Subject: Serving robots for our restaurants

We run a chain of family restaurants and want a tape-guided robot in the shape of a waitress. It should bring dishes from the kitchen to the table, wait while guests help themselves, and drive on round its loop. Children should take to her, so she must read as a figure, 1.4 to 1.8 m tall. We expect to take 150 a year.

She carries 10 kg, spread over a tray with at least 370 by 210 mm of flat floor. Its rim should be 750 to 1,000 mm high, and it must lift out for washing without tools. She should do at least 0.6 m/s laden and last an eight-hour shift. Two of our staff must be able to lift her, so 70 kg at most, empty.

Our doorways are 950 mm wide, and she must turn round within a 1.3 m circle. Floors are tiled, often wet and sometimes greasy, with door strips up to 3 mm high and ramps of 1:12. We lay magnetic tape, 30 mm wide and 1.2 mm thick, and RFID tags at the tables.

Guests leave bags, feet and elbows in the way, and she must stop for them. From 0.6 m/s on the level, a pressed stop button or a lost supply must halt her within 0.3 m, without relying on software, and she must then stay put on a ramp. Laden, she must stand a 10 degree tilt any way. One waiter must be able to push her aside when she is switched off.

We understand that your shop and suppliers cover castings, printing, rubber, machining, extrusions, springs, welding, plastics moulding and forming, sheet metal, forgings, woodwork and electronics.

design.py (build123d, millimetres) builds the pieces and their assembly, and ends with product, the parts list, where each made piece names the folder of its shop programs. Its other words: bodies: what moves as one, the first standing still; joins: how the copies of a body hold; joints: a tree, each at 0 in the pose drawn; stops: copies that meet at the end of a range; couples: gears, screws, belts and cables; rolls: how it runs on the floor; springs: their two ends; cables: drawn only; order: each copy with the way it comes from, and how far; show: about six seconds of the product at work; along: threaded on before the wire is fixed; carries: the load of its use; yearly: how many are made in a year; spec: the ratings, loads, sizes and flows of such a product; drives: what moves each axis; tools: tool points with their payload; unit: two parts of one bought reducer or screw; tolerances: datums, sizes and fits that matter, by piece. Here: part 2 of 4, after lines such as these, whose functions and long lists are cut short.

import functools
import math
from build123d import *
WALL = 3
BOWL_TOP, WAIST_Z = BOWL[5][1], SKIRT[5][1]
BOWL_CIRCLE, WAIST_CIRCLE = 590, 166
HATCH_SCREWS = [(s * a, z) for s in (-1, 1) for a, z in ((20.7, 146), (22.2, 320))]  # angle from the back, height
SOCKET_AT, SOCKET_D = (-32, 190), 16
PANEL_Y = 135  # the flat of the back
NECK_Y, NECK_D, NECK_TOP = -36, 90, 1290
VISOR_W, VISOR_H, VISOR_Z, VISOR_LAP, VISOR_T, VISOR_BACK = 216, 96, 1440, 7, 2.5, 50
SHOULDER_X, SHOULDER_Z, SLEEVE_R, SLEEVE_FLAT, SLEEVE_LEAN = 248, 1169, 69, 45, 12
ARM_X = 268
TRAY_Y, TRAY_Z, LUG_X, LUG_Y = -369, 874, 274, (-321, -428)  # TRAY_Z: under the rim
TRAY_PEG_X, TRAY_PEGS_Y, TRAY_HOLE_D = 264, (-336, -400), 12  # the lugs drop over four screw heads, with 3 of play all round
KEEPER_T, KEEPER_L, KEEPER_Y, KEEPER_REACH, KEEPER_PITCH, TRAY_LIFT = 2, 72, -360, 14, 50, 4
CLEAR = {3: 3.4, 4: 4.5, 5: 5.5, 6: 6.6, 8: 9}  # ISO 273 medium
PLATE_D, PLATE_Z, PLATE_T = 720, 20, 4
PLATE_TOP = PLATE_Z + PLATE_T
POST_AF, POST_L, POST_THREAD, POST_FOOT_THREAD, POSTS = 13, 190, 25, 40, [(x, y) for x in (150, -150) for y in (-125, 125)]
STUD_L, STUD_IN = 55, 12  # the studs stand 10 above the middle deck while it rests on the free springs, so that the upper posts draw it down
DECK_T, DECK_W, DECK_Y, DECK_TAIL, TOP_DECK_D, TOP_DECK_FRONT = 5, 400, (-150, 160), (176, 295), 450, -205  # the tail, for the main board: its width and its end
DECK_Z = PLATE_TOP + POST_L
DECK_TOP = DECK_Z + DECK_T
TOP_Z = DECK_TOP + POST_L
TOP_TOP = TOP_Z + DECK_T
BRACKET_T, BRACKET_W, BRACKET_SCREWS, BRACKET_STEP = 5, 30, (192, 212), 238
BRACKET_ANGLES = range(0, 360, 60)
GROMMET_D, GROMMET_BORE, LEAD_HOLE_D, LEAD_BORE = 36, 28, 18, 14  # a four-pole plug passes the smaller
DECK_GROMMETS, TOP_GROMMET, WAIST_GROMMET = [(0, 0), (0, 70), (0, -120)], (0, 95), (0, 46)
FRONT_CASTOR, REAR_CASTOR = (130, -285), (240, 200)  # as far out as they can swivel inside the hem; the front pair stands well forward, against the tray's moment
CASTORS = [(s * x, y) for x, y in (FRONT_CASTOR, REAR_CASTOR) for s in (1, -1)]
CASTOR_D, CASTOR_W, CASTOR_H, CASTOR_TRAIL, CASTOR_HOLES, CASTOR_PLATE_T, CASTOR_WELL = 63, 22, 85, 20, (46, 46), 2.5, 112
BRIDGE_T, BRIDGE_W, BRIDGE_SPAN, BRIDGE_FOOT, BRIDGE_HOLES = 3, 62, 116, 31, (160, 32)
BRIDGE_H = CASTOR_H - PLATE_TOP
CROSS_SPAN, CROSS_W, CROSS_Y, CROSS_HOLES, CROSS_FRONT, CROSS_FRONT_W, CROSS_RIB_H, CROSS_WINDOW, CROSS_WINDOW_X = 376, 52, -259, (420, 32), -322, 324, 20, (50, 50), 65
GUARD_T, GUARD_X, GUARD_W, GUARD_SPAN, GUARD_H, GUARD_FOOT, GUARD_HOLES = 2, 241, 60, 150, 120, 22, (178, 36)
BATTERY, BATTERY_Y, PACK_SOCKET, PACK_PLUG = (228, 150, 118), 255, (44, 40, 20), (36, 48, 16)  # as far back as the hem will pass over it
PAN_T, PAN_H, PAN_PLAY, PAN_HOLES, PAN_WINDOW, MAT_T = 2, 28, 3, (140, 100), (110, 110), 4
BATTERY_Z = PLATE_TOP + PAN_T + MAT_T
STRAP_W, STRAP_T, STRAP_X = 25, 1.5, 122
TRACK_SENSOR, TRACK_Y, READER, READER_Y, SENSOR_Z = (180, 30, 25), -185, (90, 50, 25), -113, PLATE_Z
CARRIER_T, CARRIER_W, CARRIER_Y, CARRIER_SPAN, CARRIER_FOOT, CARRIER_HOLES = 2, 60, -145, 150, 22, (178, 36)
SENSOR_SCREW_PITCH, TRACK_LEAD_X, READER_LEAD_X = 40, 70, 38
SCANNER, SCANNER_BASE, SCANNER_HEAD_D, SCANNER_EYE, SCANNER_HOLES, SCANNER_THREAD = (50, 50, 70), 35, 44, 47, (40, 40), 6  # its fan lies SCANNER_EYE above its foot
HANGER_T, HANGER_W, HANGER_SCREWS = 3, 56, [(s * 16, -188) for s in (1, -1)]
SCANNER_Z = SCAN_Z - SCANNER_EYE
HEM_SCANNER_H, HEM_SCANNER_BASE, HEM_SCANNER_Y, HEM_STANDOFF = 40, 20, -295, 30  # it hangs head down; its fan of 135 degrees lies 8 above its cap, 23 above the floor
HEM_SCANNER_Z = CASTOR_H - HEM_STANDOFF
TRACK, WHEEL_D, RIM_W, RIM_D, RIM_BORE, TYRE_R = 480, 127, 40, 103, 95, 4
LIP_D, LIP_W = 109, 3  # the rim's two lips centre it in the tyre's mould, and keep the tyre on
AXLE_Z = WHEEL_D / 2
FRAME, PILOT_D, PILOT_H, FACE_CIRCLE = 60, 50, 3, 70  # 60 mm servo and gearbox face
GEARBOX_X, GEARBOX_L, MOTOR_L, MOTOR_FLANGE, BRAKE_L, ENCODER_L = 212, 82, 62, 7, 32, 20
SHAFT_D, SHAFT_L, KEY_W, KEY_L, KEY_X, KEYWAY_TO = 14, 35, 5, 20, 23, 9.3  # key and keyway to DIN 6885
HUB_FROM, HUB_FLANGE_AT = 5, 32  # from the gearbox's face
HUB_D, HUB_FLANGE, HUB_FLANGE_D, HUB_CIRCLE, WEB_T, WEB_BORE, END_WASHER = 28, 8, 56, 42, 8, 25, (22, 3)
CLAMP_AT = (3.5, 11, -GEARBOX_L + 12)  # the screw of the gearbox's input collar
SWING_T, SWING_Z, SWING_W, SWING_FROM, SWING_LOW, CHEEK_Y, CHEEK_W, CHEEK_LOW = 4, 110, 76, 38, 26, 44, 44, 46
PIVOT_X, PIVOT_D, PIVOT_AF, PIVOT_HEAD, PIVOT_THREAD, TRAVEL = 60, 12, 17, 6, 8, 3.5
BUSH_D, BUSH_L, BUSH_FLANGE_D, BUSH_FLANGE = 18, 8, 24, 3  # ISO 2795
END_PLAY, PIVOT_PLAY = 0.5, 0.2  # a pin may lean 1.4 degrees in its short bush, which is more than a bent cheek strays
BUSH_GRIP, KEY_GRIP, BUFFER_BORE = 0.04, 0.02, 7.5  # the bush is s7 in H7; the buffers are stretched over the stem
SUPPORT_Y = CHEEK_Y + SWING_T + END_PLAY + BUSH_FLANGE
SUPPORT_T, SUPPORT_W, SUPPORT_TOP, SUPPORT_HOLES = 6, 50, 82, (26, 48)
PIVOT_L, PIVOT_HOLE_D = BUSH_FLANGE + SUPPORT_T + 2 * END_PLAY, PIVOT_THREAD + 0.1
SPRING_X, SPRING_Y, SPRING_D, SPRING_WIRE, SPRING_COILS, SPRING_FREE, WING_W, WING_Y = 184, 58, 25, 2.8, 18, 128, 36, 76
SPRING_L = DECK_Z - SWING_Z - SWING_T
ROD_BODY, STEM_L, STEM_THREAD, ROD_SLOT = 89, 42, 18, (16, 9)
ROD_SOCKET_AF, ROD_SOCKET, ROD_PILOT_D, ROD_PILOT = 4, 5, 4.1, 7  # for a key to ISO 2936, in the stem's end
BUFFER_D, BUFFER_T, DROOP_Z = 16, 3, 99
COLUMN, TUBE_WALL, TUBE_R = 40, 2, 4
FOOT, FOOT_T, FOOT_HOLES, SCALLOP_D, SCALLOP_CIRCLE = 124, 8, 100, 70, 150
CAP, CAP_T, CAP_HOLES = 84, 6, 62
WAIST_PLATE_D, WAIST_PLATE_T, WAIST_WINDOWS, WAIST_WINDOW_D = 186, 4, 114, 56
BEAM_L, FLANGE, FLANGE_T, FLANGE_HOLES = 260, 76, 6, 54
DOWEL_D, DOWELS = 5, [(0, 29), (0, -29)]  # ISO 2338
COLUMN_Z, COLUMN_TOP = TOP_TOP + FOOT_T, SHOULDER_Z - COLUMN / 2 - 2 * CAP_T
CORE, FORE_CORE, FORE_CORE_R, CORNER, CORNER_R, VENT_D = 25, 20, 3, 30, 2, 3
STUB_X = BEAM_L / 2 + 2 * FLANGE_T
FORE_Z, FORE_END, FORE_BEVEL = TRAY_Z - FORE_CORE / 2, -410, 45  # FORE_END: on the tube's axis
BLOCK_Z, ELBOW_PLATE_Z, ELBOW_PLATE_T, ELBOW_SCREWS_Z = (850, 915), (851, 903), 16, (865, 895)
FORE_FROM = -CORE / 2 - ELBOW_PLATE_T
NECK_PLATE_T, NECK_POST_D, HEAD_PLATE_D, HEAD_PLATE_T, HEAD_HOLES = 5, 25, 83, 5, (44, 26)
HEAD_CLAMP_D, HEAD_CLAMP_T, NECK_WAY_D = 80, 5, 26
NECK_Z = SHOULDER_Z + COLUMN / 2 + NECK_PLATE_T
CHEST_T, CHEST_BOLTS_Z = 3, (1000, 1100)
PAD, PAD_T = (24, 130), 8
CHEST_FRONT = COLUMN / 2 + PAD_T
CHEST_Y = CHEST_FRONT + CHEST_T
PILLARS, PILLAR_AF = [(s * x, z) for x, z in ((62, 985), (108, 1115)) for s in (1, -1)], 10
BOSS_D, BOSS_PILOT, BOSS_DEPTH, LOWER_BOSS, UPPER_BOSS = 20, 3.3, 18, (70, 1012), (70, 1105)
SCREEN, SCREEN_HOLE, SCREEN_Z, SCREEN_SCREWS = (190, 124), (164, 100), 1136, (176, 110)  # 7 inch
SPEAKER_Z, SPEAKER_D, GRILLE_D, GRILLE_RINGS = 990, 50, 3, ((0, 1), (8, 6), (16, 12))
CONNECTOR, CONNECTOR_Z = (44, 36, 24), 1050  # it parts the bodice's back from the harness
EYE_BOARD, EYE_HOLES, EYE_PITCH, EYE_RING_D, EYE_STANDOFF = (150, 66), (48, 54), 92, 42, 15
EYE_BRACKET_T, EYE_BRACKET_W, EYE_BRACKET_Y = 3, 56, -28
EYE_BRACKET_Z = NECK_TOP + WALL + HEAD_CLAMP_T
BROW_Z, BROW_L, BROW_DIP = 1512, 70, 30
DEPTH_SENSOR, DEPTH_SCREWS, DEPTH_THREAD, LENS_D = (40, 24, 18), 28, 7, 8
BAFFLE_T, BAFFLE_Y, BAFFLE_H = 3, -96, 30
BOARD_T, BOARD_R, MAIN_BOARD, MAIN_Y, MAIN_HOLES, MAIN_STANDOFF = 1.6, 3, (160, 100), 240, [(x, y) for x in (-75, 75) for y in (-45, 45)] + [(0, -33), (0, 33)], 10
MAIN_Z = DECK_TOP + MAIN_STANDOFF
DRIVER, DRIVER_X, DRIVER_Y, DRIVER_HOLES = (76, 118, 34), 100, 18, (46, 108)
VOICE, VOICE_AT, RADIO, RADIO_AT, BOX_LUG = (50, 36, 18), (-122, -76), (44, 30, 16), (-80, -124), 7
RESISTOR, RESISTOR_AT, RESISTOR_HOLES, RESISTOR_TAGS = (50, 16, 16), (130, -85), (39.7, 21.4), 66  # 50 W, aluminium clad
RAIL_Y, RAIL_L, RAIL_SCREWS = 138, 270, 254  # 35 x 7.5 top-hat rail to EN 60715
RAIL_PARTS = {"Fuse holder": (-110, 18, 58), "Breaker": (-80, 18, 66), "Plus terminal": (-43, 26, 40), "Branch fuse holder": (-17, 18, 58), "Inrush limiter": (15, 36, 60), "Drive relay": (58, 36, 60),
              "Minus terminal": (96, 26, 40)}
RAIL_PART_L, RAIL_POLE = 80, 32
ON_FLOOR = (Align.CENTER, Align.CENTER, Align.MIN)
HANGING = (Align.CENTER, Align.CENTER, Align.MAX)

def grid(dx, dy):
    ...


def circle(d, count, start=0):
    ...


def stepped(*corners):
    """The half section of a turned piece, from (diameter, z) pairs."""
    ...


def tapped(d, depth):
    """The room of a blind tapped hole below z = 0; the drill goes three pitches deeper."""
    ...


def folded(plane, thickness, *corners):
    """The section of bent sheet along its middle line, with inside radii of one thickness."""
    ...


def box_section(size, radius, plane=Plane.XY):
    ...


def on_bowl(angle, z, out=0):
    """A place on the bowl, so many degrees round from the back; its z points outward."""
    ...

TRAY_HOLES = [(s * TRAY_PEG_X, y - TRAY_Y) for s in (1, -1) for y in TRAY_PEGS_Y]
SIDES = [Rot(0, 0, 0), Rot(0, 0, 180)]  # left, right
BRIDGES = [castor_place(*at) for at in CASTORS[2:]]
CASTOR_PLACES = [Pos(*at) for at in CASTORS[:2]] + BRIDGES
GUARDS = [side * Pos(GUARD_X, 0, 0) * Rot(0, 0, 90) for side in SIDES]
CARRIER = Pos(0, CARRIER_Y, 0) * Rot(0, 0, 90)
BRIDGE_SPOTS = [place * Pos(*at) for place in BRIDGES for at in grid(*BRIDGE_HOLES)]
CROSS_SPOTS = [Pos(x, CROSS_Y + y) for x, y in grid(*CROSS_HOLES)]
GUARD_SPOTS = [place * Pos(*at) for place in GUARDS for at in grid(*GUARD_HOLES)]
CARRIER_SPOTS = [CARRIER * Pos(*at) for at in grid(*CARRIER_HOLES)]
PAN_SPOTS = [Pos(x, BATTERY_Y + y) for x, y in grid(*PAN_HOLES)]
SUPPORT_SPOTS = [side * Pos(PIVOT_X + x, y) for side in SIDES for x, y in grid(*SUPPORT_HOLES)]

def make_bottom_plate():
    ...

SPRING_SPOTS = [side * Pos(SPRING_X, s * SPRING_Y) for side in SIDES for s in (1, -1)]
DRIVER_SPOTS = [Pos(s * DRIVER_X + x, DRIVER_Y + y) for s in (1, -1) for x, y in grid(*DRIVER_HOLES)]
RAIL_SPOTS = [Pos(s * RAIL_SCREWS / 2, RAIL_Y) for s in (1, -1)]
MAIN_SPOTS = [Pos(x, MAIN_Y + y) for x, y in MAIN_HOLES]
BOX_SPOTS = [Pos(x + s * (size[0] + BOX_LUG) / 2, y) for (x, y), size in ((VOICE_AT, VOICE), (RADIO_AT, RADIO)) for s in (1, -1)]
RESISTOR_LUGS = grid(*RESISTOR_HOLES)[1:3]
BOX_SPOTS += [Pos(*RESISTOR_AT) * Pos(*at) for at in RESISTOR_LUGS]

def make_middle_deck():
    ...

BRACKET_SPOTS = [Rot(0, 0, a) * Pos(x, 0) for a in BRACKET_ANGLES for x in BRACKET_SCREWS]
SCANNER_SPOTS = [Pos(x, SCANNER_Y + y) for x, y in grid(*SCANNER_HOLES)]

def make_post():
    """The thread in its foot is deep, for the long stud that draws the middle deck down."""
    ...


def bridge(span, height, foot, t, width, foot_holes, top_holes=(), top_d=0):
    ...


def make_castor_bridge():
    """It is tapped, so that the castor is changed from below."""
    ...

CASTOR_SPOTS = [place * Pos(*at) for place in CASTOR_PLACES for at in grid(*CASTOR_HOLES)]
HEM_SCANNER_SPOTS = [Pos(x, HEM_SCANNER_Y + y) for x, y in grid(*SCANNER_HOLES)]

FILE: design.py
def make_crossmember():
    """A wide bridge with a rib turned up along its back. Its top reaches forward over the castors, and is tapped for them and for the hem scanner."""
    t, back, front = BRIDGE_T, CROSS_Y + CROSS_W / 2, CROSS_Y - CROSS_W / 2
    with BuildPart() as member:
        with Locations((0, CROSS_Y)):
            add(bridge(CROSS_SPAN, BRIDGE_H, BRIDGE_FOOT, t, CROSS_W, CROSS_HOLES))
        with BuildSketch(Plane.XY.offset(BRIDGE_H)) as shelf:
            half = [(CROSS_FRONT_W / 2, CROSS_FRONT), (CROSS_SPAN / 2 - 4 * t, front)]
            Polygon(*half, *[(-x, y) for x, y in half[::-1]], align=None)
            fillet(shelf.vertices().group_by(Axis.Y)[0], 6)
        extrude(amount=t)
        z = BRIDGE_H + t / 2
        extrude(folded(Plane.YZ, t, (back - t, z), (back + 2.5 * t, z), (back + 2.5 * t, BRIDGE_H + CROSS_RIB_H)), CROSS_SPAN / 2 - 4 * t, both=True)
        with BuildSketch(Plane.XY.offset(BRIDGE_H)):
            with Locations((CROSS_WINDOW_X, FRONT_CASTOR[1]), (-CROSS_WINDOW_X, FRONT_CASTOR[1])):
                RectangleRounded(*CROSS_WINDOW, 8)
        extrude(amount=t, mode=Mode.SUBTRACT)
        with Locations(*CASTOR_SPOTS[:8]):
            Hole(5 / 2)
        with Locations(*HEM_SCANNER_SPOTS):
            Hole(3 / 2)
    return member.part


def make_wheel_guard():
    return bridge(GUARD_SPAN, GUARD_H, GUARD_FOOT, GUARD_T, GUARD_W, GUARD_HOLES)


SENSOR_TOP = SENSOR_Z + TRACK_SENSOR[2]
SENSOR_SCREWS = [(y - CARRIER_Y, s * SENSOR_SCREW_PITCH / 2) for y in (TRACK_Y, READER_Y) for s in (1, -1)]


def make_sensor_carrier():
    """Aluminium, with stainless screws, so that no steel lies over the track sensor."""
    return bridge(CARRIER_SPAN, SENSOR_TOP - PLATE_TOP, CARRIER_FOOT, CARRIER_T, CARRIER_W, CARRIER_HOLES, SENSOR_SCREWS, CLEAR[5])


def make_battery_pan():
    t = PAN_T
    w, d = (size + 2 * PAN_PLAY for size in BATTERY[:2])
    with BuildPart() as pan:
        for plane, span, width in ((Plane.XZ, w, d), (Plane.YZ, d, w)):
            x = (span + t) / 2
            extrude(folded(plane, t, (-x, PAN_H), (-x, t / 2), (x, t / 2), (x, PAN_H)), width / 2 - 3 * t, both=True)
        with BuildSketch():
            RectangleRounded(*PAN_WINDOW, 10)
        extrude(amount=t, mode=Mode.SUBTRACT)
        with Locations(*grid(*PAN_HOLES)):
            Hole(CLEAR[4] / 2)
    return pan.part


def make_battery_mat():
    with BuildPart() as mat:
        with BuildSketch():
            RectangleRounded(BATTERY[0] - 8, BATTERY[1] - 8, 6)
            with Locations(*grid(*PAN_HOLES)):
                Circle(6, mode=Mode.SUBTRACT)
        extrude(amount=MAT_T)
    return mat.part


# ---------------------------------------------------------------- wheel drive and suspension
FACE_HOLES = circle(FACE_CIRCLE, 4, 45)
HUB_HOLES = circle(HUB_CIRCLE, 4, 45)
PILOT_DEPTH = PILOT_H + 0.5
WEB_AT = HUB_FLANGE_AT + HUB_FLANGE
HUB_END = WEB_AT + WEB_T - 1
RIM_FROM = TRACK / 2 - RIM_W / 2 - GEARBOX_X
LEAD_IN = 0.5
SPIGOT_D = WEB_BORE - 0.04


def make_hub():
    """Along z from the gearbox's face, bored 14 H7 with a DIN 6885 keyway. The gearbox's two output bearings alone carry the wheel, whose middle lies over the shaft."""
    c = LEAD_IN
    with BuildPart() as hub:
        revolve(stepped((SHAFT_D, HUB_FROM), (HUB_D - 2 * c, HUB_FROM), (HUB_D, HUB_FROM + c), (HUB_D, HUB_FLANGE_AT), (HUB_FLANGE_D, HUB_FLANGE_AT), (HUB_FLANGE_D, WEB_AT),
                        (SPIGOT_D, WEB_AT), (SPIGOT_D, HUB_END - c), (SPIGOT_D - 2 * c, HUB_END), (SHAFT_D, HUB_END)), Axis.Z)
        with Locations((0, 0, HUB_FROM)):
            Cone(SHAFT_D / 2 + c, SHAFT_D / 2, c, align=ON_FLOOR, mode=Mode.SUBTRACT)
        Box(KEYWAY_TO, KEY_W, HUB_END, align=(Align.MIN, Align.CENTER, Align.MIN), mode=Mode.SUBTRACT)
        with Locations(*HUB_HOLES):
            Hole(5 / 2, HUB_END)
    return hub.part


def ring(outer, bore, height):
    with BuildPart() as piece:
        Cylinder(outer / 2, height, align=ON_FLOOR)
        Hole(bore / 2)
    return piece.part


def make_end_washer():
    return ring(END_WASHER[0], CLEAR[5], END_WASHER[1])


RIM_WEB = WEB_AT - RIM_FROM


def make_rim():
    """The bed between its lips is knurled, and primed with a rubber-to-metal bonding agent."""
    c = LEAD_IN
    with BuildPart() as rim:
        revolve(stepped((RIM_BORE, 0), (LIP_D, 0), (LIP_D, LIP_W), (RIM_D, LIP_W), (RIM_D, RIM_W - LIP_W), (LIP_D, RIM_W - LIP_W), (LIP_D, RIM_W),
                        (WEB_BORE, RIM_W), (WEB_BORE, RIM_WEB + c), (WEB_BORE + 2 * c, RIM_WEB), (RIM_BORE, RIM_WEB)), Axis.Z)
        with Locations(*HUB_HOLES):
            Hole(CLEAR[5] / 2, RIM_W)
    return rim.part


def make_tyre():
    """Nitrile rubber, which bears cooking oil, vulcanised onto the rim."""
    with BuildPart() as tyre:
        with Locations((0, 0, LIP_W)):
            Cylinder(WHEEL_D / 2, RIM_W - 2 * LIP_W, align=ON_FLOOR)
        fillet(tyre.edges().filter_by(GeomType.CIRCLE), TYRE_R)
        Hole(RIM_D / 2, RIM_W)
    return tyre.part


def make_swing_bracket():
    """A roof over the motor, with a face for the gearbox, two cheeks for the pivot and two wings for the springs."""
    t, z = SWING_T, SWING_Z + SWING_T / 2
    with BuildPart() as bracket:
        extrude(folded(Plane.XZ, t, (SWING_FROM, z), (GEARBOX_X + t / 2, z), (GEARBOX_X + t / 2, SWING_LOW)), SWING_W / 2, both=True)
        fillet(bracket.edges().filter_by(Axis.X).group_by(Axis.Z)[0], 10)
        y = CHEEK_Y + t / 2
        extrude(folded(Plane.YZ.offset(PIVOT_X), t, (-y, CHEEK_LOW), (-y, z), (y, z), (y, CHEEK_LOW)), CHEEK_W / 2, both=True)
        fillet(bracket.edges().filter_by(Axis.Y).filter_by_position(Axis.Z, CHEEK_LOW - 1, CHEEK_LOW + 1), 14)
        with BuildSketch(Plane.XY.offset(SWING_Z)):
            with Locations((SPRING_X, 0)):
                RectangleRounded(WING_W, 2 * WING_Y, 12)
                with Locations((0, SPRING_Y), (0, -SPRING_Y)):
                    SlotOverall(*ROD_SLOT, mode=Mode.SUBTRACT)
        extrude(amount=t)
        with Locations(Plane.YZ.offset(GEARBOX_X)), Locations((0, AXLE_Z)):
            Hole(PILOT_D / 2 + 0.15, 2 * t)
            with Locations(*FACE_HOLES):
                Hole(CLEAR[5] / 2, 2 * t)
        with Locations(Plane.XZ), Locations((PIVOT_X, AXLE_Z)):
            Hole(PIVOT_HOLE_D / 2, WING_Y)
    return bracket.part


def make_pivot_support():
    t, y, top = SUPPORT_T, SUPPORT_Y + SUPPORT_T / 2, SUPPORT_TOP - PLATE_TOP
    with BuildPart() as support:
        extrude(folded(Plane.YZ, t, (-y, top), (-y, t / 2), (y, t / 2), (y, top)), SUPPORT_W / 2, both=True)
        fillet(support.edges().filter_by(Axis.Y).group_by(Axis.Z)[-1], 14)
        with Locations(*grid(*SUPPORT_HOLES)):
            Hole(6 / 2)
        with Locations(Plane.XZ), Locations((0, AXLE_Z - PLATE_TOP)):
            Hole(BUSH_D / 2, WING_Y)
    return support.part


PIVOT_FIT_D, PIVOT_STUD = PIVOT_D - PIVOT_PLAY, 16


def make_pivot_pin():
    """A shoulder screw; z = 0 is the shoulder."""
    c = LEAD_IN
    with BuildPart() as pin:
        revolve(stepped((0, -PIVOT_STUD), (PIVOT_THREAD - 2, -PIVOT_STUD), (PIVOT_THREAD, 1 - PIVOT_STUD), (PIVOT_THREAD, 0), (PIVOT_FIT_D - c, 0), (PIVOT_FIT_D, c / 2), (PIVOT_FIT_D, PIVOT_L), (0, PIVOT_L)), Axis.Z)
        with BuildSketch(Plane.XY.offset(PIVOT_L)):
            RegularPolygon(PIVOT_AF / 2, 6, major_radius=False)
        extrude(amount=PIVOT_HEAD)
    return pin.part


def make_spring_rod():
    """It hangs from the middle deck at z = 0. Its shoulder stops the bump, and its nut the droop.
    It is screwed to the deck by its bare hexagon; once it is inside the spring, a key in its end holds it against the nut."""
    end = -ROD_BODY - STEM_L
    with BuildPart() as rod:
        with BuildSketch():
            RegularPolygon(POST_AF / 2, 6, major_radius=False)
        extrude(amount=-ROD_BODY)
        revolve(stepped((0, end), (6, end), (8, end + 1), (8, -ROD_BODY), (0, -ROD_BODY)), Axis.Z)
        add(tapped(8, POST_THREAD), mode=Mode.SUBTRACT)
        revolve(stepped((0, end), (ROD_PILOT_D, end), (ROD_PILOT_D, end + ROD_PILOT), (0, end + ROD_PILOT + 0.3 * ROD_PILOT_D)), Axis.Z, mode=Mode.SUBTRACT)
        with BuildSketch(Plane.XY.offset(end)):
            RegularPolygon(ROD_SOCKET_AF / 2, 6, major_radius=False)
        extrude(amount=ROD_SOCKET, mode=Mode.SUBTRACT)
    return rod.part


def make_buffer():
    return ring(BUFFER_D, BUFFER_BORE, BUFFER_T)


def make_spring():
    return ring(SPRING_D, SPRING_D - 2 * SPRING_WIRE, SPRING_L)


# ---------------------------------------------------------------- column, shoulder beam and arm cores
def square_tube(size, length):
    with BuildPart() as tube:
        extrude(box_section(size, TUBE_R), length)
    return tube.part


def square_plate(size, thickness, pitch, hole):
    with BuildPart() as plate:
        with BuildSketch():
            RectangleRounded(size, size, 12)
        extrude(amount=thickness)
        with Locations(*grid(pitch, pitch)):
            Hole(hole / 2)
        Hole(5)  # vents the tube
    return plate.part


def make_column_foot():
    with BuildPart() as foot:
        add(square_plate(FOOT, FOOT_T, FOOT_HOLES, 8))
        with Locations(*circle(SCALLOP_CIRCLE, 4)):
            Hole(SCALLOP_D / 2)
    return foot.part


def make_column_cap():
    return square_plate(CAP, CAP_T, CAP_HOLES, CLEAR[6])


def make_beam_plate():
    return square_plate(CAP, CAP_T, CAP_HOLES, 6)


def make_column():
    return square_tube(COLUMN, COLUMN_TOP - COLUMN_Z)


def make_chest_pad():
    """Welded to the column's back. Drawn with y as the height."""
    with BuildPart() as pad:
        with BuildSketch():
            with Locations((0, sum(CHEST_BOLTS_Z) / 2)):
                RectangleRounded(*PAD, 4)
        extrude(amount=PAD_T)
        with Locations(*[(0, z) for z in CHEST_BOLTS_Z]):
            Hole(6 / 2)
    return pad.part


def make_waist_plate():
    with BuildPart() as plate:
        with BuildSketch():
            Circle(WAIST_PLATE_D / 2)
            RectangleRounded(COLUMN + 0.2, COLUMN + 0.2, TUBE_R, mode=Mode.SUBTRACT)
            with Locations(*circle(WAIST_WINDOWS, 4, 180)[:3]):
                Circle(WAIST_WINDOW_D / 2, mode=Mode.SUBTRACT)
            with Locations(WAIST_GROMMET):
                Circle(GROMMET_D / 2, mode=Mode.SUBTRACT)
        extrude(amount=WAIST_PLATE_T)
        with Locations(*circle(WAIST_CIRCLE, 4, 45)):
            Hole(4 / 2)
    return plate.part


def make_shoulder_beam():
    return square_tube(COLUMN, BEAM_L)


def shoulder_flange(hole):
    """Both flanges of a shoulder are reamed together in a jig that holds the forearms level. Two dowels then carry the tray's moment, and the faces that meet stay free of powder."""
    with BuildPart() as flange:
        add(square_plate(FLANGE, FLANGE_T, FLANGE_HOLES, hole))
        with Locations(*DOWELS):
            Hole(DOWEL_D / 2)
    return flange.part


def make_beam_flange():
    return shoulder_flange(6)


def make_arm_flange():
    return shoulder_flange(CLEAR[6])


STUB_L, UPPER_CORE_L, FORE_CORE_L = ARM_X - CORNER / 2 - STUB_X, SHOULDER_Z - CORNER / 2 - BLOCK_Z[1], FORE_FROM - FORE_END


def make_shoulder_stub():
    return square_tube(CORE, STUB_L)


def make_shoulder_block():
    with BuildPart() as block:
        with BuildSketch():
            RectangleRounded(CORNER, CORNER, CORNER_R)
        extrude(amount=CORNER)
    return block.part


def make_upper_core():
    with BuildPart() as core:
        add(square_tube(CORE, UPPER_CORE_L))
        with Locations(Plane.XZ), Locations((0, UPPER_CORE_L / 2)):
            Hole(VENT_D / 2, CORE)
    return core.part


def make_elbow_block():
    with BuildPart() as block:
        with BuildSketch():
            RectangleRounded(CORE, CORE, TUBE_R)
        extrude(amount=BLOCK_Z[1] - BLOCK_Z[0])
        with Locations(Plane.XZ), Locations(*[(0, z - BLOCK_Z[0]) for z in ELBOW_SCREWS_Z]):
            Hole(CLEAR[6] / 2, CORE)
    return block.part


def make_elbow_plate():
    """Flat bar, tapped for the two screws that come through the elbow block from behind."""
    with BuildPart() as plate:
        Box(CORE, ELBOW_PLATE_T, ELBOW_PLATE_Z[1] - ELBOW_PLATE_Z[0], align=ON_FLOOR)
        with Locations(Plane.XZ), Locations(*[(0, z - ELBOW_PLATE_Z[0]) for z in ELBOW_SCREWS_Z]):
            Hole(6 / 2, ELBOW_PLATE_T)
    return plate.part


# The core's tapped holes, for a left and a right arm: (thread, mouth, way in)
CORE_TAPS = [*[(3, (s * (ARM_X - TRAY_PEG_X), FORE_CORE / 2, FORE_FROM - y), (0, -1, 0)) for s in (1, -1) for y in TRAY_PEGS_Y],
             *[(4, (s * FORE_CORE / 2, 0, FORE_FROM - KEEPER_Y + along), (-s, 0, 0)) for s, along in grid(2, KEEPER_PITCH)]]


def make_forearm_core():
    """The tray's lug lies on its upper wall, which the slanted end carries out under the lug's front."""
    with BuildPart() as tube:
        extrude(box_section(FORE_CORE, FORE_CORE_R), FORE_CORE_L + FORE_CORE)
        split(bisect_by=Plane.XY.offset(FORE_CORE_L).rotated((FORE_BEVEL, 0, 0)), keep=Keep.BOTTOM)
        for d, mouth, way in CORE_TAPS:
            with Locations(Plane(mouth, z_dir=way)):
                Hole(d / 2, 2 * TUBE_WALL)
    return tube.part


def make_neck_plate():
    with BuildPart() as plate:
        Cylinder(NECK_D / 2 + 3, NECK_PLATE_T, align=ON_FLOOR)
        Hole(LEAD_HOLE_D / 2)
    return plate.part


NECK_POST_L = NECK_TOP - HEAD_PLATE_T - NECK_Z


def make_neck_post():
    return ring(NECK_POST_D, NECK_POST_D - 2 * TUBE_WALL, NECK_POST_L)


def make_head_plate():
    with BuildPart() as plate:
        Cylinder(HEAD_PLATE_D / 2, HEAD_PLATE_T, align=ON_FLOOR)
        Hole(LEAD_HOLE_D / 2)
        with Locations(*grid(*HEAD_HOLES)):
            Hole(5 / 2)
    return plate.part


def make_head_clamp():
    """It presses the whole floor of the head on the head plate."""
    with BuildPart() as clamp:
        Cylinder(HEAD_CLAMP_D / 2, HEAD_CLAMP_T, align=ON_FLOOR)
        Hole(NECK_WAY_D / 2)
        with Locations(*grid(*HEAD_HOLES)):
            Hole(CLEAR[5] / 2)
    return clamp.part


BOSSES = [(s * x, z) for x, z in (LOWER_BOSS, UPPER_BOSS) for s in (1, -1)]
CONNECTOR_LUGS = [(s * (CONNECTOR[0] + BOX_LUG) / 2, CONNECTOR_Z) for s in (1, -1)]


def make_chest_plate():
    """It carries both halves of the bodice. Drawn as seen from behind, with y as the height."""
    (low_x, low_z), (high_x, high_z) = PILLARS[0], PILLARS[2]
    with BuildPart() as plate:
        with BuildSketch() as shape:
            half = [(low_x + 18, low_z - 14), (high_x + 18, high_z + 14)]
            Polygon(*half, *[(-x, z) for x, z in half[::-1]], align=None)
            fillet(shape.vertices(), 10)
        extrude(amount=CHEST_T)
        with Locations(*[(0, z) for z in CHEST_BOLTS_Z]):
            Hole(CLEAR[6] / 2)
        with Locations(*PILLARS, *BOSSES):
            Hole(CLEAR[5] / 2)
        with Locations(*CONNECTOR_LUGS):
            Hole(3 / 2)
    return plate.part


EYE_RISE = VISOR_Z - EYE_BRACKET_Z
# The middle of the brow's front edge, in the head; z is square to the brow
BROW = Pos(0, EYE_BRACKET_Y - EYE_BRACKET_T / 2, BROW_Z) * Rot(BROW_DIP, 0, 0) * Pos(0, -BROW_L, 0)
DEPTH_AT = BROW * Pos(0, DEPTH_SENSOR[1] / 2, -EYE_BRACKET_T / 2 - DEPTH_SENSOR[2])
DEPTH_SPOTS = [DEPTH_AT * Pos(s * DEPTH_SCREWS / 2, 0, DEPTH_SENSOR[2] + EYE_BRACKET_T) for s in (1, -1)]


def make_eye_bracket():
    """Its foot lies on the head clamp, its upright holds the eye board, and its brow the depth sensor."""
    t, down = EYE_BRACKET_T, Pos(0, 0, -EYE_BRACKET_Z)
    y, (_, brow_y, brow_z) = EYE_BRACKET_Y - t / 2, (down * BROW).position
    with BuildPart() as bracket:
        extrude(folded(Plane.YZ, t, (HEAD_HOLES[1] / 2 + 9, t / 2), (y, t / 2), (y, BROW_Z - EYE_BRACKET_Z), (brow_y, brow_z)), EYE_BRACKET_W / 2 + 2, both=True)
        with Locations(*grid(*HEAD_HOLES)):
            Hole(CLEAR[5] / 2, 2 * t)
        Hole(NECK_WAY_D / 2, 2 * t)
        with Locations(Plane.XZ.offset(-y)), Locations((0, EYE_RISE)):
            Hole(LEAD_HOLE_D / 2, t)
            with Locations(*grid(*EYE_HOLES)):
                Hole(3 / 2, t)
        with Locations(*[down * spot for spot in DEPTH_SPOTS]):
            Hole(CLEAR[3] / 2, 2 * t)
    return bracket.part


def make_sensor_baffle():
    """A rubber fin between the depth sensor's lamp and its lens. It reaches to the visor, so that the pane's glare doesn't blind the sensor. Drawn as seen from the side, with y as the height."""
    top, low = [tuple((DEPTH_AT * Pos(0, -DEPTH_SENSOR[1] / 2, z)).position)[1:] for z in (DEPTH_SENSOR[2], 0)]
    with BuildPart() as baffle:
        with BuildSketch():
            Polygon(low, top, (BAFFLE_Y, top[1]), (BAFFLE_Y, top[1] - BAFFLE_H), (low[0], top[1] - BAFFLE_H), align=None)
        extrude(amount=BAFFLE_T)
    return baffle.part


def bare_board(size, holes):
    with BuildPart() as board:
        with BuildSketch():
            RectangleRounded(*size, BOARD_R)
            with Locations(*holes):
                Circle(3.2 / 2, mode=Mode.SUBTRACT)
        extrude(amount=BOARD_T)
    return board.part


def make_main_board():
    return bare_board(MAIN_BOARD, MAIN_HOLES)


def make_eye_board():
    return bare_board(EYE_BOARD, grid(*EYE_HOLES))


# ---------------------------------------------------------------- bought parts
HEADS = {"ISO4762": {3: (5.5, 3), 4: (7, 4), 5: (8.5, 5), 6: (10, 6), 8: (13, 8)}, "ISO7380": {3: (5.7, 1.65), 4: (7.6, 2.2), 5: (9.5, 2.75), 6: (10.5, 3.3), 8: (14, 4.4)}, "TAPPING": {2.9: (5.5, 2.4), 4.2: (8, 3.5)}}
LOCK_NUT, DROOP_WASHER = (8, 13, 9.2), (16, 8.4, 1.6)  # ISO 7040 M8, ISO 7089 M8
BOWL_WASHER, WAIST_WASHER = (18, 5.5, 2), (12, 4.3, 1)  # ISO 7094 M5, ISO 7093 M4
HATCH_WASHER = (12, 4.3, 1)  # rubber: it takes up the curve and the scatter of the formed sheet


@functools.cache
def screw(name):
    """A screw by its catalogue name: the head stands on z = 0 and the shank hangs below. Its socket is"""
    kind, size = name.split()
    d, length = (float(v) for v in size.lstrip("M").split("x"))
    across, high = HEADS[kind][d]
    with BuildPart() as piece:
        Cylinder(across / 2, high, align=ON_FLOOR)
        top = piece.edges().sort_by(Axis.Z)[-1]
        chamfer(top, high / 10) if kind == "ISO4762" else fillet(top, 0.8 * high)
        Cylinder(d / 2, length, align=HANGING)
        with BuildSketch(Plane.XY.offset(high)):
            RegularPolygon(0.42 * d if kind == "ISO4762" else 0.33 * d, 6)
        extrude(amount=-high / 2, mode=Mode.SUBTRACT)
    return piece.part


@functools.cache
def nut(d, across, high):
    with BuildPart() as piece:
        with BuildSketch():
            RegularPolygon(across / 2, 6, major_radius=False)
        extrude(amount=high)
        Hole(d / 2)
    return piece.part


def standoff(length):
    """M3, a stud below z = 0 and a tapped end above."""
    with BuildPart() as piece:
        add(nut(3, 5.5, length))
        Cylinder(1.5, DECK_T, align=HANGING)
        Cylinder(2, length - 7, align=ON_FLOOR)
    return piece.part


def flanged_bush():
    with BuildPart() as bush:
        Cylinder(BUSH_FLANGE_D / 2, BUSH_FLANGE, align=ON_FLOOR)
        Cylinder((BUSH_D + BUSH_GRIP) / 2, BUSH_L, align=ON_FLOOR)
        Hole(PIVOT_D / 2)
    return bush.part


def grommet(panel, hole=GROMMET_D, bore=GROMMET_BORE):
    with BuildPart() as piece:
        lip = hole + (hole - bore) * 3 / 8
        revolve(stepped((bore, -2), (lip, -2), (lip, 0), (hole, 0), (hole, panel), (lip, panel), (lip, panel + 2), (bore, panel + 2)), Axis.Z)
    return piece.part


MOTOR_AT, MOTOR_SHAFT_L, FACE_THREAD = -GEARBOX_L, 25, 10
TAIL_AT = MOTOR_AT - MOTOR_L - BRAKE_L - ENCODER_L
CLAMP_SCREW, END_THREAD = Pos(CLAMP_AT) * Rot(0, 90, 0), 14


def square_flange(z, thickness):
    with BuildPart() as flange:
        with BuildSketch(Plane.XY.offset(z)):
            RectangleRounded(FRAME, FRAME, 4)
        extrude(amount=thickness)
    return flange.part


def gearbox_case():
    """Along z, with its output face at z = 0."""
    with BuildPart() as case:
        Cylinder(FRAME / 2 - 0.5, GEARBOX_L, align=HANGING)
        add([square_flange(-14, 14), square_flange(MOTOR_AT, 24)])
        Cylinder(PILOT_D / 2 - 0.02, PILOT_H, align=ON_FLOOR)
        Hole(8.6, GEARBOX_L)
        with Locations((0, 0, MOTOR_AT)):
            Hole(PILOT_D / 2, PILOT_DEPTH)
            Hole(17, MOTOR_SHAFT_L + 5)
            with Locations(*FACE_HOLES):
                Hole(4 / 2, FACE_THREAD)
        with Locations(*FACE_HOLES):
            Hole(5 / 2, FACE_THREAD)
        with Locations(CLAMP_SCREW):
            Cylinder(4, FRAME, align=ON_FLOOR, mode=Mode.SUBTRACT)  # the key's way in
    return case.part


def gearbox_input():
    with BuildPart() as sun:
        with Locations((0, 0, MOTOR_AT + 5)):
            Cylinder(16, MOTOR_SHAFT_L - 1, align=ON_FLOOR)
            Cylinder(8.5, GEARBOX_L / 2 - 5, align=ON_FLOOR)
            Hole(SHAFT_D / 2, MOTOR_SHAFT_L - 4)
            Box(1, FRAME, MOTOR_SHAFT_L - 4, align=(Align.CENTER, Align.MIN, Align.MIN), mode=Mode.SUBTRACT)
        with Locations(CLAMP_SCREW):
            Cylinder(3.7, FRAME, align=ON_FLOOR, mode=Mode.SUBTRACT)
            Hole(CLEAR[4] / 2, CLAMP_AT[0])
            Hole(4 / 2, FRAME)
    return sun.part


def shaft_key(width=KEY_W - KEY_GRIP):
    with BuildPart() as key:
        with BuildSketch(Plane.YZ.offset(SHAFT_D / 2 - 3)):
            with Locations((0, KEY_X)):
                SlotOverall(KEY_L, width, rotation=90)
        extrude(amount=KEY_W)
    return key.part


def gearbox_output():
    with BuildPart() as shaft:
        with Locations((0, 0, HUB_FROM)):
            Cylinder(8.5, GEARBOX_L / 2 + HUB_FROM - 0.5, align=HANGING)
        Cylinder(SHAFT_D / 2 - 0.01, SHAFT_L, align=ON_FLOOR)
        add(shaft_key(KEY_W - 2 * KEY_GRIP), mode=Mode.SUBTRACT)
        with Locations((0, 0, SHAFT_L)):
            Hole(5 / 2, END_THREAD)
    return shaft.part


MOTOR_LEADS_Y = 8


def motor_case():
    with BuildPart() as case:
        with BuildSketch(Plane.XY.offset(MOTOR_AT)):
            Rectangle(FRAME, FRAME)
            with Locations(*grid(FRAME, FRAME)):
                Circle(13, mode=Mode.SUBTRACT)  # room for the screws' heads
        extrude(amount=-MOTOR_L)
        add(square_flange(MOTOR_AT - MOTOR_FLANGE, MOTOR_FLANGE))
        with Locations((0, 0, MOTOR_AT)):
            Cylinder(PILOT_D / 2 - 0.02, PILOT_H, align=ON_FLOOR)
            with Locations(*FACE_HOLES):
                Hole(CLEAR[4] / 2, MOTOR_FLANGE)
        with Locations((0, 0, MOTOR_AT - MOTOR_L)):
            Cylinder(FRAME / 2 - 1, BRAKE_L, align=HANGING)  # the holding brake
        with Locations((0, 0, TAIL_AT)):
            Cylinder(FRAME / 2 - 2, ENCODER_L, align=ON_FLOOR)  # the encoder's cap
            with Locations((-FRAME / 2 + 2, 0, 7)):
                Box(12, 2 * MOTOR_LEADS_Y + 12, 12)  # its plugs: phases, brake and encoder
        with Locations((0, 0, MOTOR_AT + PILOT_H)):
            Hole(SHAFT_D / 2 + 0.1, MOTOR_L + PILOT_H)
    return case.part


def motor_shaft():
    with BuildPart() as shaft:
        with Locations((0, 0, MOTOR_AT + MOTOR_SHAFT_L)):
            Cylinder(SHAFT_D / 2, MOTOR_SHAFT_L + MOTOR_L - 0.3, align=HANGING)
    return shaft.part


RACE_D, RACE_H, AXLE_D = 34, 7, 6
RACE_Z = CASTOR_H - CASTOR_PLATE_T - RACE_H


def castor_plate():
    with BuildPart() as plate:
        with BuildSketch(Plane.XY.offset(CASTOR_H)):
            RectangleRounded(CASTOR_HOLES[0] + 14, CASTOR_HOLES[1] + 14, 6)
            with Locations(*grid(*CASTOR_HOLES)):
                Circle(CLEAR[5] / 2, mode=Mode.SUBTRACT)
        extrude(amount=-CASTOR_PLATE_T)
        top, low = CASTOR_H - CASTOR_PLATE_T, RACE_Z - 3.2
        revolve(stepped((0, top), (RACE_D, top), (RACE_D, RACE_Z), (10, RACE_Z), (10, low), (22, low), (22, low - 2), (0, low - 2)), Axis.Z)
    return plate.part


def castor_fork():
    """Its wheel trails toward +y."""
    top, half = RACE_Z - 0.1, CASTOR_W / 2 + 0.5
    with BuildPart() as fork:
        with BuildSketch(Plane.YZ) as cheek:
            Polygon((-RACE_D / 2, top), (-RACE_D / 2, top - 10), (CASTOR_TRAIL - 4, CASTOR_D / 2 - 9), (CASTOR_TRAIL + 10, CASTOR_D / 2 - 5), (RACE_D / 2 + 3, top), align=None)
            fillet(cheek.vertices().sort_by(Axis.Y)[:2], 5)
        extrude(amount=half + 2.5, both=True)
        with Locations((0, 0, top - 3)):
            Box(2 * half, 2 * CASTOR_D, CASTOR_H, align=HANGING, mode=Mode.SUBTRACT)
        Hole(5.1, CASTOR_H)
        with Locations((0, CASTOR_TRAIL, CASTOR_D / 2)):
            Cylinder(AXLE_D / 2, 2 * half + 9, rotation=(0, 90, 0))
    return fork.part


def castor_wheel():
    with BuildPart() as wheel:
        Cylinder(CASTOR_D / 2, CASTOR_W)
        fillet(wheel.edges().filter_by(GeomType.CIRCLE), 4)
        Hole(AXLE_D / 2 + 0.05)
    return wheel.part


def case(size, radius=2):
    with BuildPart() as piece:
        with BuildSketch():
            RectangleRounded(*size[:2], radius)
        extrude(amount=size[2])
    return piece.part


PLUG_IN = 16
PACK_PLUG_AT = Pos(0, (BATTERY[1] + PACK_PLUG[1]) / 2 - PLUG_IN, BATTERY[2] + (PACK_SOCKET[2] - PACK_PLUG[2]) / 2)

def battery():
    """Its shrouded socket faces the hatch."""
    with BuildPart() as pack:
        add(case(BATTERY, 6))
        with Locations((0, (BATTERY[1] - PACK_SOCKET[1]) / 2, BATTERY[2])):
            add(case(PACK_SOCKET))
        with Locations(PACK_PLUG_AT):
            add(case(PACK_PLUG), mode=Mode.SUBTRACT)
    return pack.part


def battery_strap():
    top, low = BATTERY_Z + BATTERY[2], PLATE_Z
    half = [(STRAP_X - 1, low), (STRAP_X - 1, PLATE_TOP + PAN_H + 2), (BATTERY[0] / 2, top)]
    with BuildPart() as strap:
        with BuildSketch(Plane.XZ) as loop:
            Polygon(*half, *[(-x, z) for x, z in half[::-1]], align=None)
            held = loop.sketch_local
            offset(amount=STRAP_T)
            add(held, mode=Mode.SUBTRACT)
        extrude(amount=STRAP_W / 2, both=True)
        with Locations((0, 0, top)):
            Box(40, STRAP_W + 6, 7, align=ON_FLOOR)  # buckle
    return strap.part


SENSOR_THREAD = 9


def floor_sensor(size):
    with BuildPart() as sensor:
        add(case(size))
        with Locations(*[(s * SENSOR_SCREW_PITCH / 2, 0, size[2]) for s in (1, -1)]):
            Hole(5 / 2, SENSOR_THREAD)
    return sensor.part


def laser_scanner(height, base, hole, depth):
    with BuildPart() as scanner:
        add(case((*SCANNER[:2], base), 4))
        Cylinder(SCANNER_HEAD_D / 2, height, align=ON_FLOOR)
        fillet(scanner.edges().sort_by(Axis.Z)[-1], 4)
        with Locations(*grid(*SCANNER_HOLES)):
            Hole(hole / 2, depth)
    return scanner.part


def depth_sensor():
    """Lamp and lens look toward -y; it is screwed on by its top."""
    w, d, h = DEPTH_SENSOR
    with BuildPart() as sensor:
        add(case(DEPTH_SENSOR))
        with Locations(*[(s * DEPTH_SCREWS / 2, 0, h) for s in (1, -1)]):
            Hole(3 / 2, DEPTH_THREAD)
        with Locations(Plane.XZ.offset(d / 2)), Locations((w / 4, h / 2), (-w / 4, h / 2)):
            Hole(LENS_D / 2, 0.6)
    return sensor.part


DRIVER_BASE, DRIVER_PLUG_H, DRIVER_PLUG_X = 3, 8, 26
DRIVER_PLUGS = {"plus": 40, "minus": 28, "motor": 8, "encoder": -12, "bus": -34}


def servo_driver():
    """Its plugs stand along the -x edge, its fins on the rest."""
    w, d, h = DRIVER
    with BuildPart() as driver:
        add([case((w, d, DRIVER_BASE)), case((w, d - 22, h))])
        with Locations(*grid(*DRIVER_HOLES)):
            Hole(CLEAR[5] / 2)
        with Locations((12, 0, h)), GridLocations(8, 0, 6, 1):
            Box(5, d, 10, align=HANGING, mode=Mode.SUBTRACT)
        with Locations((-DRIVER_PLUG_X, 0, h)):
            Box(12, d - 26, DRIVER_PLUG_H, align=ON_FLOOR)
    return driver.part


def lugged_box(size):
    with BuildPart() as box:
        add([case(size), case((size[0] + 2 * BOX_LUG + 2, 12, 2))])
        with Locations(*[(s * (size[0] + BOX_LUG) / 2, 0) for s in (1, -1)]):
            Hole(CLEAR[3] / 2)
    return box.part


def brake_resistor():
    with BuildPart() as resistor:
        add(case(RESISTOR))
        with Locations(*RESISTOR_LUGS):
            add(case((10, 8, 2)))
            Hole(3.2 / 2)
        with Locations((0, 0, RESISTOR[2] / 2)):
            Box(RESISTOR_TAGS + 4, 3, 2)
    return resistor.part


RAIL_H = 7.5


def rail():
    with BuildPart() as piece:
        with BuildSketch(Plane.YZ):
            half = [(13.5, 0), (13.5, RAIL_H - 1), (17.5, RAIL_H - 1), (17.5, RAIL_H), (12.5, RAIL_H), (12.5, 1)]
            Polygon(*half, *[(-y, z) for y, z in half[::-1]], align=None)
        extrude(amount=RAIL_L / 2, both=True)
        with Locations((RAIL_SCREWS / 2, 0), (-RAIL_SCREWS / 2, 0)):
            Hole(CLEAR[5] / 2)
    return piece.part


RAIL_SHOULDER = 40


def rail_part(width, height):
    """A module that clips on the rail, whose top is z = 0."""
    with BuildPart() as part:
        Box(width, RAIL_PART_L, RAIL_SHOULDER - 4, align=ON_FLOOR)
        Box(width, 45, height, align=ON_FLOOR)
        with BuildSketch(Plane.YZ) as hook:
            Polygon((17.5, 0), (17.5, -1), (16.9, -1), (16.9, -1.5), (18, -4), (19.5, -4), (19.5, 0), align=None)
            mirror(about=Plane.YZ)
        extrude(amount=width / 2, both=True)
    return part.part


def panel_part(thread, head, head_h, depth, cap=None):
    """A button, socket or sensor whose threaded neck hangs through a panel at z = 0."""
    with BuildPart() as part:
        Cylinder(head / 2, head_h, align=ON_FLOOR)
        Cylinder(thread / 2, PANEL_THREAD, align=HANGING)
        Cylinder(thread / 2 - 1, depth, align=HANGING)
        if cap:
            with Locations((0, 0, head_h)):
                Cylinder(cap[0] / 2, cap[1], align=ON_FLOOR)
            fillet(part.edges().sort_by(Axis.Z)[-1], 0.6 * cap[1])
    return part.part


PANEL_THREAD = 14
STOP_DEPTH, POWER_DEPTH, RELEASE_DEPTH, WAVE_DEPTH, SOCKET_DEPTH, SCREEN_DEPTH, SPEAKER_DEPTH, SCREEN_BEZEL = 42, 36, 30, 45, 20, 28, 20, 8


def touchscreen():
    with BuildPart() as screen:
        add(case((*SCREEN, SCREEN_BEZEL), 6))
        with BuildSketch(Plane.XY.offset(SCREEN_BEZEL)):
            Rectangle(154, 86)
        extrude(amount=-1, mode=Mode.SUBTRACT)
        with BuildSketch():
            RectangleRounded(SCREEN_HOLE[0] - 1, SCREEN_HOLE[1] - 1, 6)
        extrude(amount=-SCREEN_DEPTH)
        with Locations(*grid(*SCREEN_SCREWS)):
            Hole(3 / 2, SCREEN_BEZEL - 1)
    return screen.part


def speaker():
    with BuildPart() as piece:
        revolve(stepped((SPEAKER_D - 6, 0), (SPEAKER_D, 0), (SPEAKER_D, -3), (26, -12), (26, -SPEAKER_DEPTH), (0, -SPEAKER_DEPTH), (0, -6), (14, -8)), Axis.Z)
    return piece.part


BUNDLE_Y, BUNDLE_PITCH, TIES_Z = WAIST_GROMMET[1], 6.5, (620, 800)


def cable_tie():
    half = [(COLUMN / 2, -COLUMN / 2), (COLUMN / 2, COLUMN / 2), (10, BUNDLE_Y + 2 * BUNDLE_PITCH)]
    with BuildPart() as tie:
        with BuildSketch() as loop:
            Polygon(*half, *[(-x, y) for x, y in half[::-1]], align=None)
            held = loop.sketch_local
            offset(amount=1.2)
            add(held, mode=Mode.SUBTRACT)
        extrude(amount=4.8)
    return tie.part


# ---------------------------------------------------------------- places
OVER, FORWARD, BACKWARD, OUTWARD = Rot(180, 0, 0), Rot(90, 0, 0), Rot(-90, 0, 0), Rot(0, 90, 0)  # turn a piece's z to -z, -y, +y and +x
HANDS = (1, -1)  # left, right
HEAD_AT = Pos(0, NECK_Y, 0)


def lifted(spots, z, turn=Location()):
    return [Pos(0, 0, z) * spot * turn for spot in spots]


def spots(points):
    return [Pos(*at) for at in points]


def on_axle(at, points=((0, 0),), turn=Location()):
    """On both drives, so far outward from the gearbox's face."""
    return [side * Pos(GEARBOX_X + at, 0, AXLE_Z) * OUTWARD * Pos(*p) * turn for side in SIDES for p in points]


def on_pivot(y):
    return [side * Pos(PIVOT_X, s * y, AXLE_Z) * Rot(-s * 90, 0, 0) for side in SIDES for s in (1, -1)]


def on_shoulder(x, points=((0, 0),), turn=Location()):
    return [side * Pos(x, 0, SHOULDER_Z) * OUTWARD * Pos(*p) * turn for side in SIDES for p in points]


def on_panel(x, z, out=0):
    return Pos(x, PANEL_Y + out, z) * BACKWARD


EYE_BOARD_AT = Pos(0, NECK_Y + EYE_BRACKET_Y - EYE_BRACKET_T - EYE_STANDOFF, VISOR_Z) * FORWARD
RAIL_TOP = DECK_TOP + RAIL_H
DRIVERS = [Pos(s * DRIVER_X, DRIVER_Y, DECK_TOP) * side for s, side in zip(HANDS, SIDES)]
SOCKET_PLACE = on_bowl(*SOCKET_AT)
NUT_H = 4
KEEPERS = [Pos(s * (ARM_X + FORE_CORE / 2), KEEPER_Y, FORE_Z) * side for s, side in zip(HANDS, SIDES)]
BATTERY_AT = Pos(0, BATTERY_Y, BATTERY_Z)
BOWL_SPOTS, WAIST_SPOTS = spots(circle(BOWL_CIRCLE, len(BRACKET_ANGLES))), spots(circle(WAIST_CIRCLE, 4, 45))
# Where the screws' heads bear: (catalogue name, places). Those that clamp plastics are tightened to 0.8 N m only; their dry patch locks them
SCREWS = {
    "Castor screw, thread lock": ("ISO7380 M5x8", lifted(CASTOR_SPOTS, CASTOR_H - CASTOR_PLATE_T, OVER)),
    "Bridge screw, thread lock": ("ISO7380 M4x8", lifted(CROSS_SPOTS + BRIDGE_SPOTS, PLATE_TOP + BRIDGE_T)),
    "Guard screw, thread lock": ("ISO7380 M4x6", lifted(GUARD_SPOTS, PLATE_TOP + GUARD_T)),
    "Carrier screw, thread lock": ("ISO7380 M4x6", lifted(CARRIER_SPOTS, PLATE_TOP + CARRIER_T)),
    "Sensor screw": ("ISO7380 M5x8", lifted([CARRIER * spot for spot in spots(SENSOR_SCREWS)], SENSOR_TOP + CARRIER_T)),
    "Pan screw, thread lock": ("ISO7380 M4x6", lifted(PAN_SPOTS, PLATE_TOP + PAN_T)),
    "Hem scanner screw, thread lock": ("ISO4762 M3x25", lifted(HEM_SCANNER_SPOTS, HEM_SCANNER_Z - HEM_SCANNER_BASE, OVER)),
    "Scanner screw": ("ISO7380 M3x8", lifted(SCANNER_SPOTS, SCANNER_Z - HANGER_T, OVER)),
    "Hanger screw, thread lock": ("ISO7380 M5x8", lifted(spots(HANGER_SCREWS), TOP_Z - HANGER_T, OVER)),
    "Support screw, thread lock": ("ISO7380 M6x10", lifted(SUPPORT_SPOTS, PLATE_Z, OVER)),
    "Gearbox screw, thread lock": ("ISO4762 M5x12", on_axle(SWING_T, FACE_HOLES)),
    "Motor screw, thread lock": ("ISO4762 M4x16", on_axle(MOTOR_AT - MOTOR_FLANGE, FACE_HOLES, OVER)),
    "Clamp screw": ("ISO4762 M4x12", on_axle(0, turn=CLAMP_SCREW)),
    "End screw, thread lock": ("ISO4762 M5x25", on_axle(HUB_END + END_WASHER[1])),
    "Wheel screw, thread lock": ("ISO4762 M5x16", on_axle(WEB_AT + WEB_T, HUB_HOLES)),
    "Lower post screw, thread lock": ("ISO7380 M8x20", lifted(spots(POSTS), PLATE_Z, OVER)),
    "Upper post screw, thread lock": ("ISO7380 M8x20", lifted(spots(POSTS), TOP_TOP)),
    "Rod screw, thread lock": ("ISO7380 M8x20", lifted(SPRING_SPOTS, DECK_TOP)),
    "Driver screw": ("ISO7380 M5x8", lifted(DRIVER_SPOTS, DECK_TOP + DRIVER_BASE)),
    "Rail screw": ("ISO7380 M5x6", lifted(RAIL_SPOTS, DECK_TOP + 1)),
    "Box screw": ("ISO7380 M3x8", lifted(BOX_SPOTS, DECK_TOP + 2)),
    "Main board screw": ("ISO7380 M3x8", lifted(MAIN_SPOTS, MAIN_Z + BOARD_T)),
    "Bracket screw, thread lock": ("ISO7380 M5x10", lifted(BRACKET_SPOTS, TOP_TOP + BRACKET_T)),
    "Foot screw, thread lock": ("ISO7380 M8x16", lifted(spots(grid(FOOT_HOLES, FOOT_HOLES)), TOP_Z, OVER)),
    "Bowl screw, patch lock": ("ISO7380 M5x10", lifted(BOWL_SPOTS, BOWL_TOP + BOWL_WASHER[2])),
    "Hatch screw": ("TAPPING 4.2x16", [on_bowl(*at, WALL + HATCH_WASHER[2]) for at in HATCH_SCREWS]),
    "Waist screw, patch lock": ("ISO7380 M4x12", lifted(WAIST_SPOTS, WAIST_Z + WALL + WAIST_WASHER[2])),
    "Beam screw, thread lock": ("ISO4762 M6x12", lifted(spots(grid(CAP_HOLES, CAP_HOLES)), COLUMN_TOP, OVER)),
    "Shoulder screw, thread lock": ("ISO4762 M6x12", on_shoulder(STUB_X, grid(FLANGE_HOLES, FLANGE_HOLES))),
    "Elbow screw, thread lock": ("ISO4762 M6x40", [Pos(s * ARM_X, CORE / 2, z) * BACKWARD for s in HANDS for z in ELBOW_SCREWS_Z]),
    "Peg screw, thread lock": ("ISO4762 M3x6", [Pos(x, TRAY_Y + y, TRAY_Z) for x, y in TRAY_HOLES]),
    "Keeper screw, thread lock": ("ISO7380 M4x6", [place * Pos(KEEPER_T, s * KEEPER_PITCH / 2) * OUTWARD for place in KEEPERS for s in (1, -1)]),
    "Connector screw": ("ISO7380 M3x8", [Pos(x, CHEST_Y + 2, z) * BACKWARD for x, z in CONNECTOR_LUGS]),
    "Chest screw, thread lock": ("ISO7380 M6x10", [Pos(0, CHEST_Y, z) * BACKWARD for z in CHEST_BOLTS_Z]),
    "Pillar screw, thread lock": ("ISO7380 M5x12", [Pos(x, CHEST_FRONT, z) * FORWARD for x, z in PILLARS]),
    "Boss screw": ("TAPPING 4.2x16", [Pos(x, CHEST_Y, z) * BACKWARD for x, z in BOSSES]),
    "Back screw, patch lock": ("ISO7380 M5x12", [on_panel(*at) for at in PILLARS]),
    "Screen screw": ("ISO7380 M3x8", [on_panel(x, SCREEN_Z + z, -WALL) * OVER for x, z in grid(*SCREEN_SCREWS)]),
    "Head screw, patch lock": ("ISO7380 M5x16", lifted([HEAD_AT * spot for spot in spots(grid(*HEAD_HOLES))], EYE_BRACKET_Z + EYE_BRACKET_T)),
    "Depth sensor screw": ("ISO7380 M3x8", [HEAD_AT * spot for spot in DEPTH_SPOTS]),
    "Eye board screw": ("ISO7380 M3x8", [EYE_BOARD_AT * Pos(*at, BOARD_T) for at in grid(*EYE_HOLES)]),
}


def placed(piece, places):
    return [place * piece for place in places]


def screws(name):
    return placed(screw(SCREWS[name][0]), SCREWS[name][1])


if __name__ == "__main__":
    assembly = Compound(children=[
        Pos(0, 0, PLATE_Z) * make_bottom_plate(),  # Bottom plate-1
        Pos(0, 0, PLATE_TOP) * make_crossmember(),  # Crossmember-1
        *placed(make_castor_bridge(), lifted(BRIDGES, PLATE_TOP)),  # Castor bridge
        *placed(castor_plate(), CASTOR_PLACES),  # Castor plate
        *placed(castor_fork(), spots(CASTORS)),  # Castor fork
        *placed(castor_wheel(), [Pos(x, y + CASTOR_TRAIL, CASTOR_D / 2) * OUTWARD for x, y in CASTORS]),  # Castor wheel
        *screws("Castor screw, thread lock"),  # Castor screw, thread lock
        *screws("Bridge screw, thread lock"),  # Bridge screw, thread lock
        *placed(make_pivot_support(), [side * Pos(PIVOT_X, 0, PLATE_TOP) for side in SIDES]),  # Pivot support
        *screws("Support screw, thread lock"),  # Support screw, thread lock
        *placed(flanged_bush(), on_pivot(SUPPORT_Y - BUSH_FLANGE)),  # Pivot bush
        *placed(make_pivot_pin(), on_pivot(CHEEK_Y + SWING_T)),  # Pivot pin
        *placed(nut(*LOCK_NUT), [place * OVER for place in on_pivot(CHEEK_Y)]),  # Pivot nut
        *placed(make_swing_bracket(), SIDES),  # Swing bracket
        *placed(make_hub(), on_axle(0)),  # Hub
        *placed(gearbox_case(), on_axle(0)),  # Gearbox case
        *placed(gearbox_input(), on_axle(0)),  # Gearbox input
        *placed(gearbox_output(), on_axle(0)),  # Gearbox output
        *placed(shaft_key(), on_axle(0)),  # Key
        *screws("Gearbox screw, thread lock"),  # Gearbox screw, thread lock
        *placed(motor_case(), on_axle(0)),  # Servo motor
        *placed(motor_shaft(), on_axle(0)),  # Motor rotor
        *screws("Motor screw, thread lock"),  # Motor screw, thread lock
        *screws("Clamp screw"),  # Clamp screw
        *placed(make_end_washer(), on_axle(HUB_END)),  # End washer
        *screws("End screw, thread lock"),  # End screw, thread lock
        *placed(make_rim(), on_axle(RIM_FROM)),  # Rim
        *placed(make_tyre(), on_axle(RIM_FROM)),  # Tyre
        *screws("Wheel screw, thread lock"),  # Wheel screw, thread lock
        *placed(make_wheel_guard(), lifted(GUARDS, PLATE_TOP)),  # Wheel guard
        *screws("Guard screw, thread lock"),  # Guard screw, thread lock
        Pos(0, 0, PLATE_TOP) * CARRIER * make_sensor_carrier(),  # Sensor carrier-1
        Pos(0, TRACK_Y, SENSOR_Z) * floor_sensor(TRACK_SENSOR),  # Track sensor-1
        Pos(0, READER_Y, SENSOR_Z) * floor_sensor(READER),  # Tag reader-1
        *screws("Sensor screw"),  # Sensor screw
        *screws("Carrier screw, thread lock"),  # Carrier screw, thread lock
        *placed(standoff(HEM_STANDOFF), lifted(HEM_SCANNER_SPOTS, CASTOR_H, OVER)),  # Hem standoff
        Pos(0, HEM_SCANNER_Y, HEM_SCANNER_Z) * OVER * laser_scanner(HEM_SCANNER_H, HEM_SCANNER_BASE, CLEAR[3], HEM_SCANNER_BASE),  # Hem scanner-1
        *screws("Hem scanner screw, thread lock"),  # Hem scanner screw, thread lock
        Pos(0, BATTERY_Y, PLATE_TOP) * make_battery_pan(),  # Battery pan-1
        *screws("Pan screw, thread lock"),  # Pan screw, thread lock
        Pos(0, BATTERY_Y, PLATE_TOP + PAN_T) * make_battery_mat(),  # Battery mat-1
        BATTERY_AT * battery(),  # Battery-1
        BATTERY_AT * PACK_PLUG_AT * case(PACK_PLUG),  # Battery plug-1
        Pos(0, BATTERY_Y, 0) * battery_strap(),  # Battery strap-1
        *placed(make_post(), lifted(spots(POSTS), PLATE_TOP) + lifted(spots(POSTS), DECK_TOP)),  # Post
        *screws("Lower post screw, thread lock"),  # Lower post screw, thread lock
        *placed(Cylinder(8 / 2, STUD_L, align=HANGING), lifted(spots(POSTS), DECK_Z - STUD_IN + STUD_L)),  # Post stud
        *placed(make_spring(), lifted(SPRING_SPOTS, SWING_Z + SWING_T)),  # Spring
        Pos(0, 0, DECK_Z) * make_middle_deck(),  # Middle deck-1
        *placed(make_spring_rod(), lifted(SPRING_SPOTS, DECK_Z)),  # Spring rod
        *screws("Rod screw, thread lock"),  # Rod screw, thread lock
        *placed(make_buffer(), lifted(SPRING_SPOTS, DECK_Z - ROD_BODY - BUFFER_T) + lifted(SPRING_SPOTS, DROOP_Z)),  # Buffer
        *placed(ring(*DROOP_WASHER), lifted(SPRING_SPOTS, DROOP_Z, OVER)),  # Droop washer
        *placed(nut(*LOCK_NUT), lifted(SPRING_SPOTS, DROOP_Z - DROOP_WASHER[2], OVER)),  # Droop nut
        *placed(grommet(DECK_T), lifted(spots(DECK_GROMMETS), DECK_Z) + [Pos(*TOP_GROMMET, TOP_Z)]),  # Deck grommet
        *placed(servo_driver(), DRIVERS),  # Servo driver
        *screws("Driver screw"),  # Driver screw
        *placed(standoff(MAIN_STANDOFF), lifted(MAIN_SPOTS, DECK_TOP)),  # Main standoff
        Pos(0, MAIN_Y, MAIN_Z) * make_main_board(),  # Main board-1
        *screws("Main board screw"),  # Main board screw
        Pos(*VOICE_AT, DECK_TOP) * lugged_box(VOICE),  # Voice player-1
        Pos(*RADIO_AT, DECK_TOP) * lugged_box(RADIO),  # Radio receiver-1
        Pos(*RESISTOR_AT, DECK_TOP) * brake_resistor(),  # Brake resistor-1
        *screws("Box screw"),  # Box screw
        Pos(0, RAIL_Y, DECK_TOP) * rail(),  # Rail-1
        *screws("Rail screw"),  # Rail screw
        Pos(RAIL_PARTS["Fuse holder"][0], RAIL_Y, RAIL_TOP) * rail_part(*RAIL_PARTS["Fuse holder"][1:]),  # Fuse holder-1
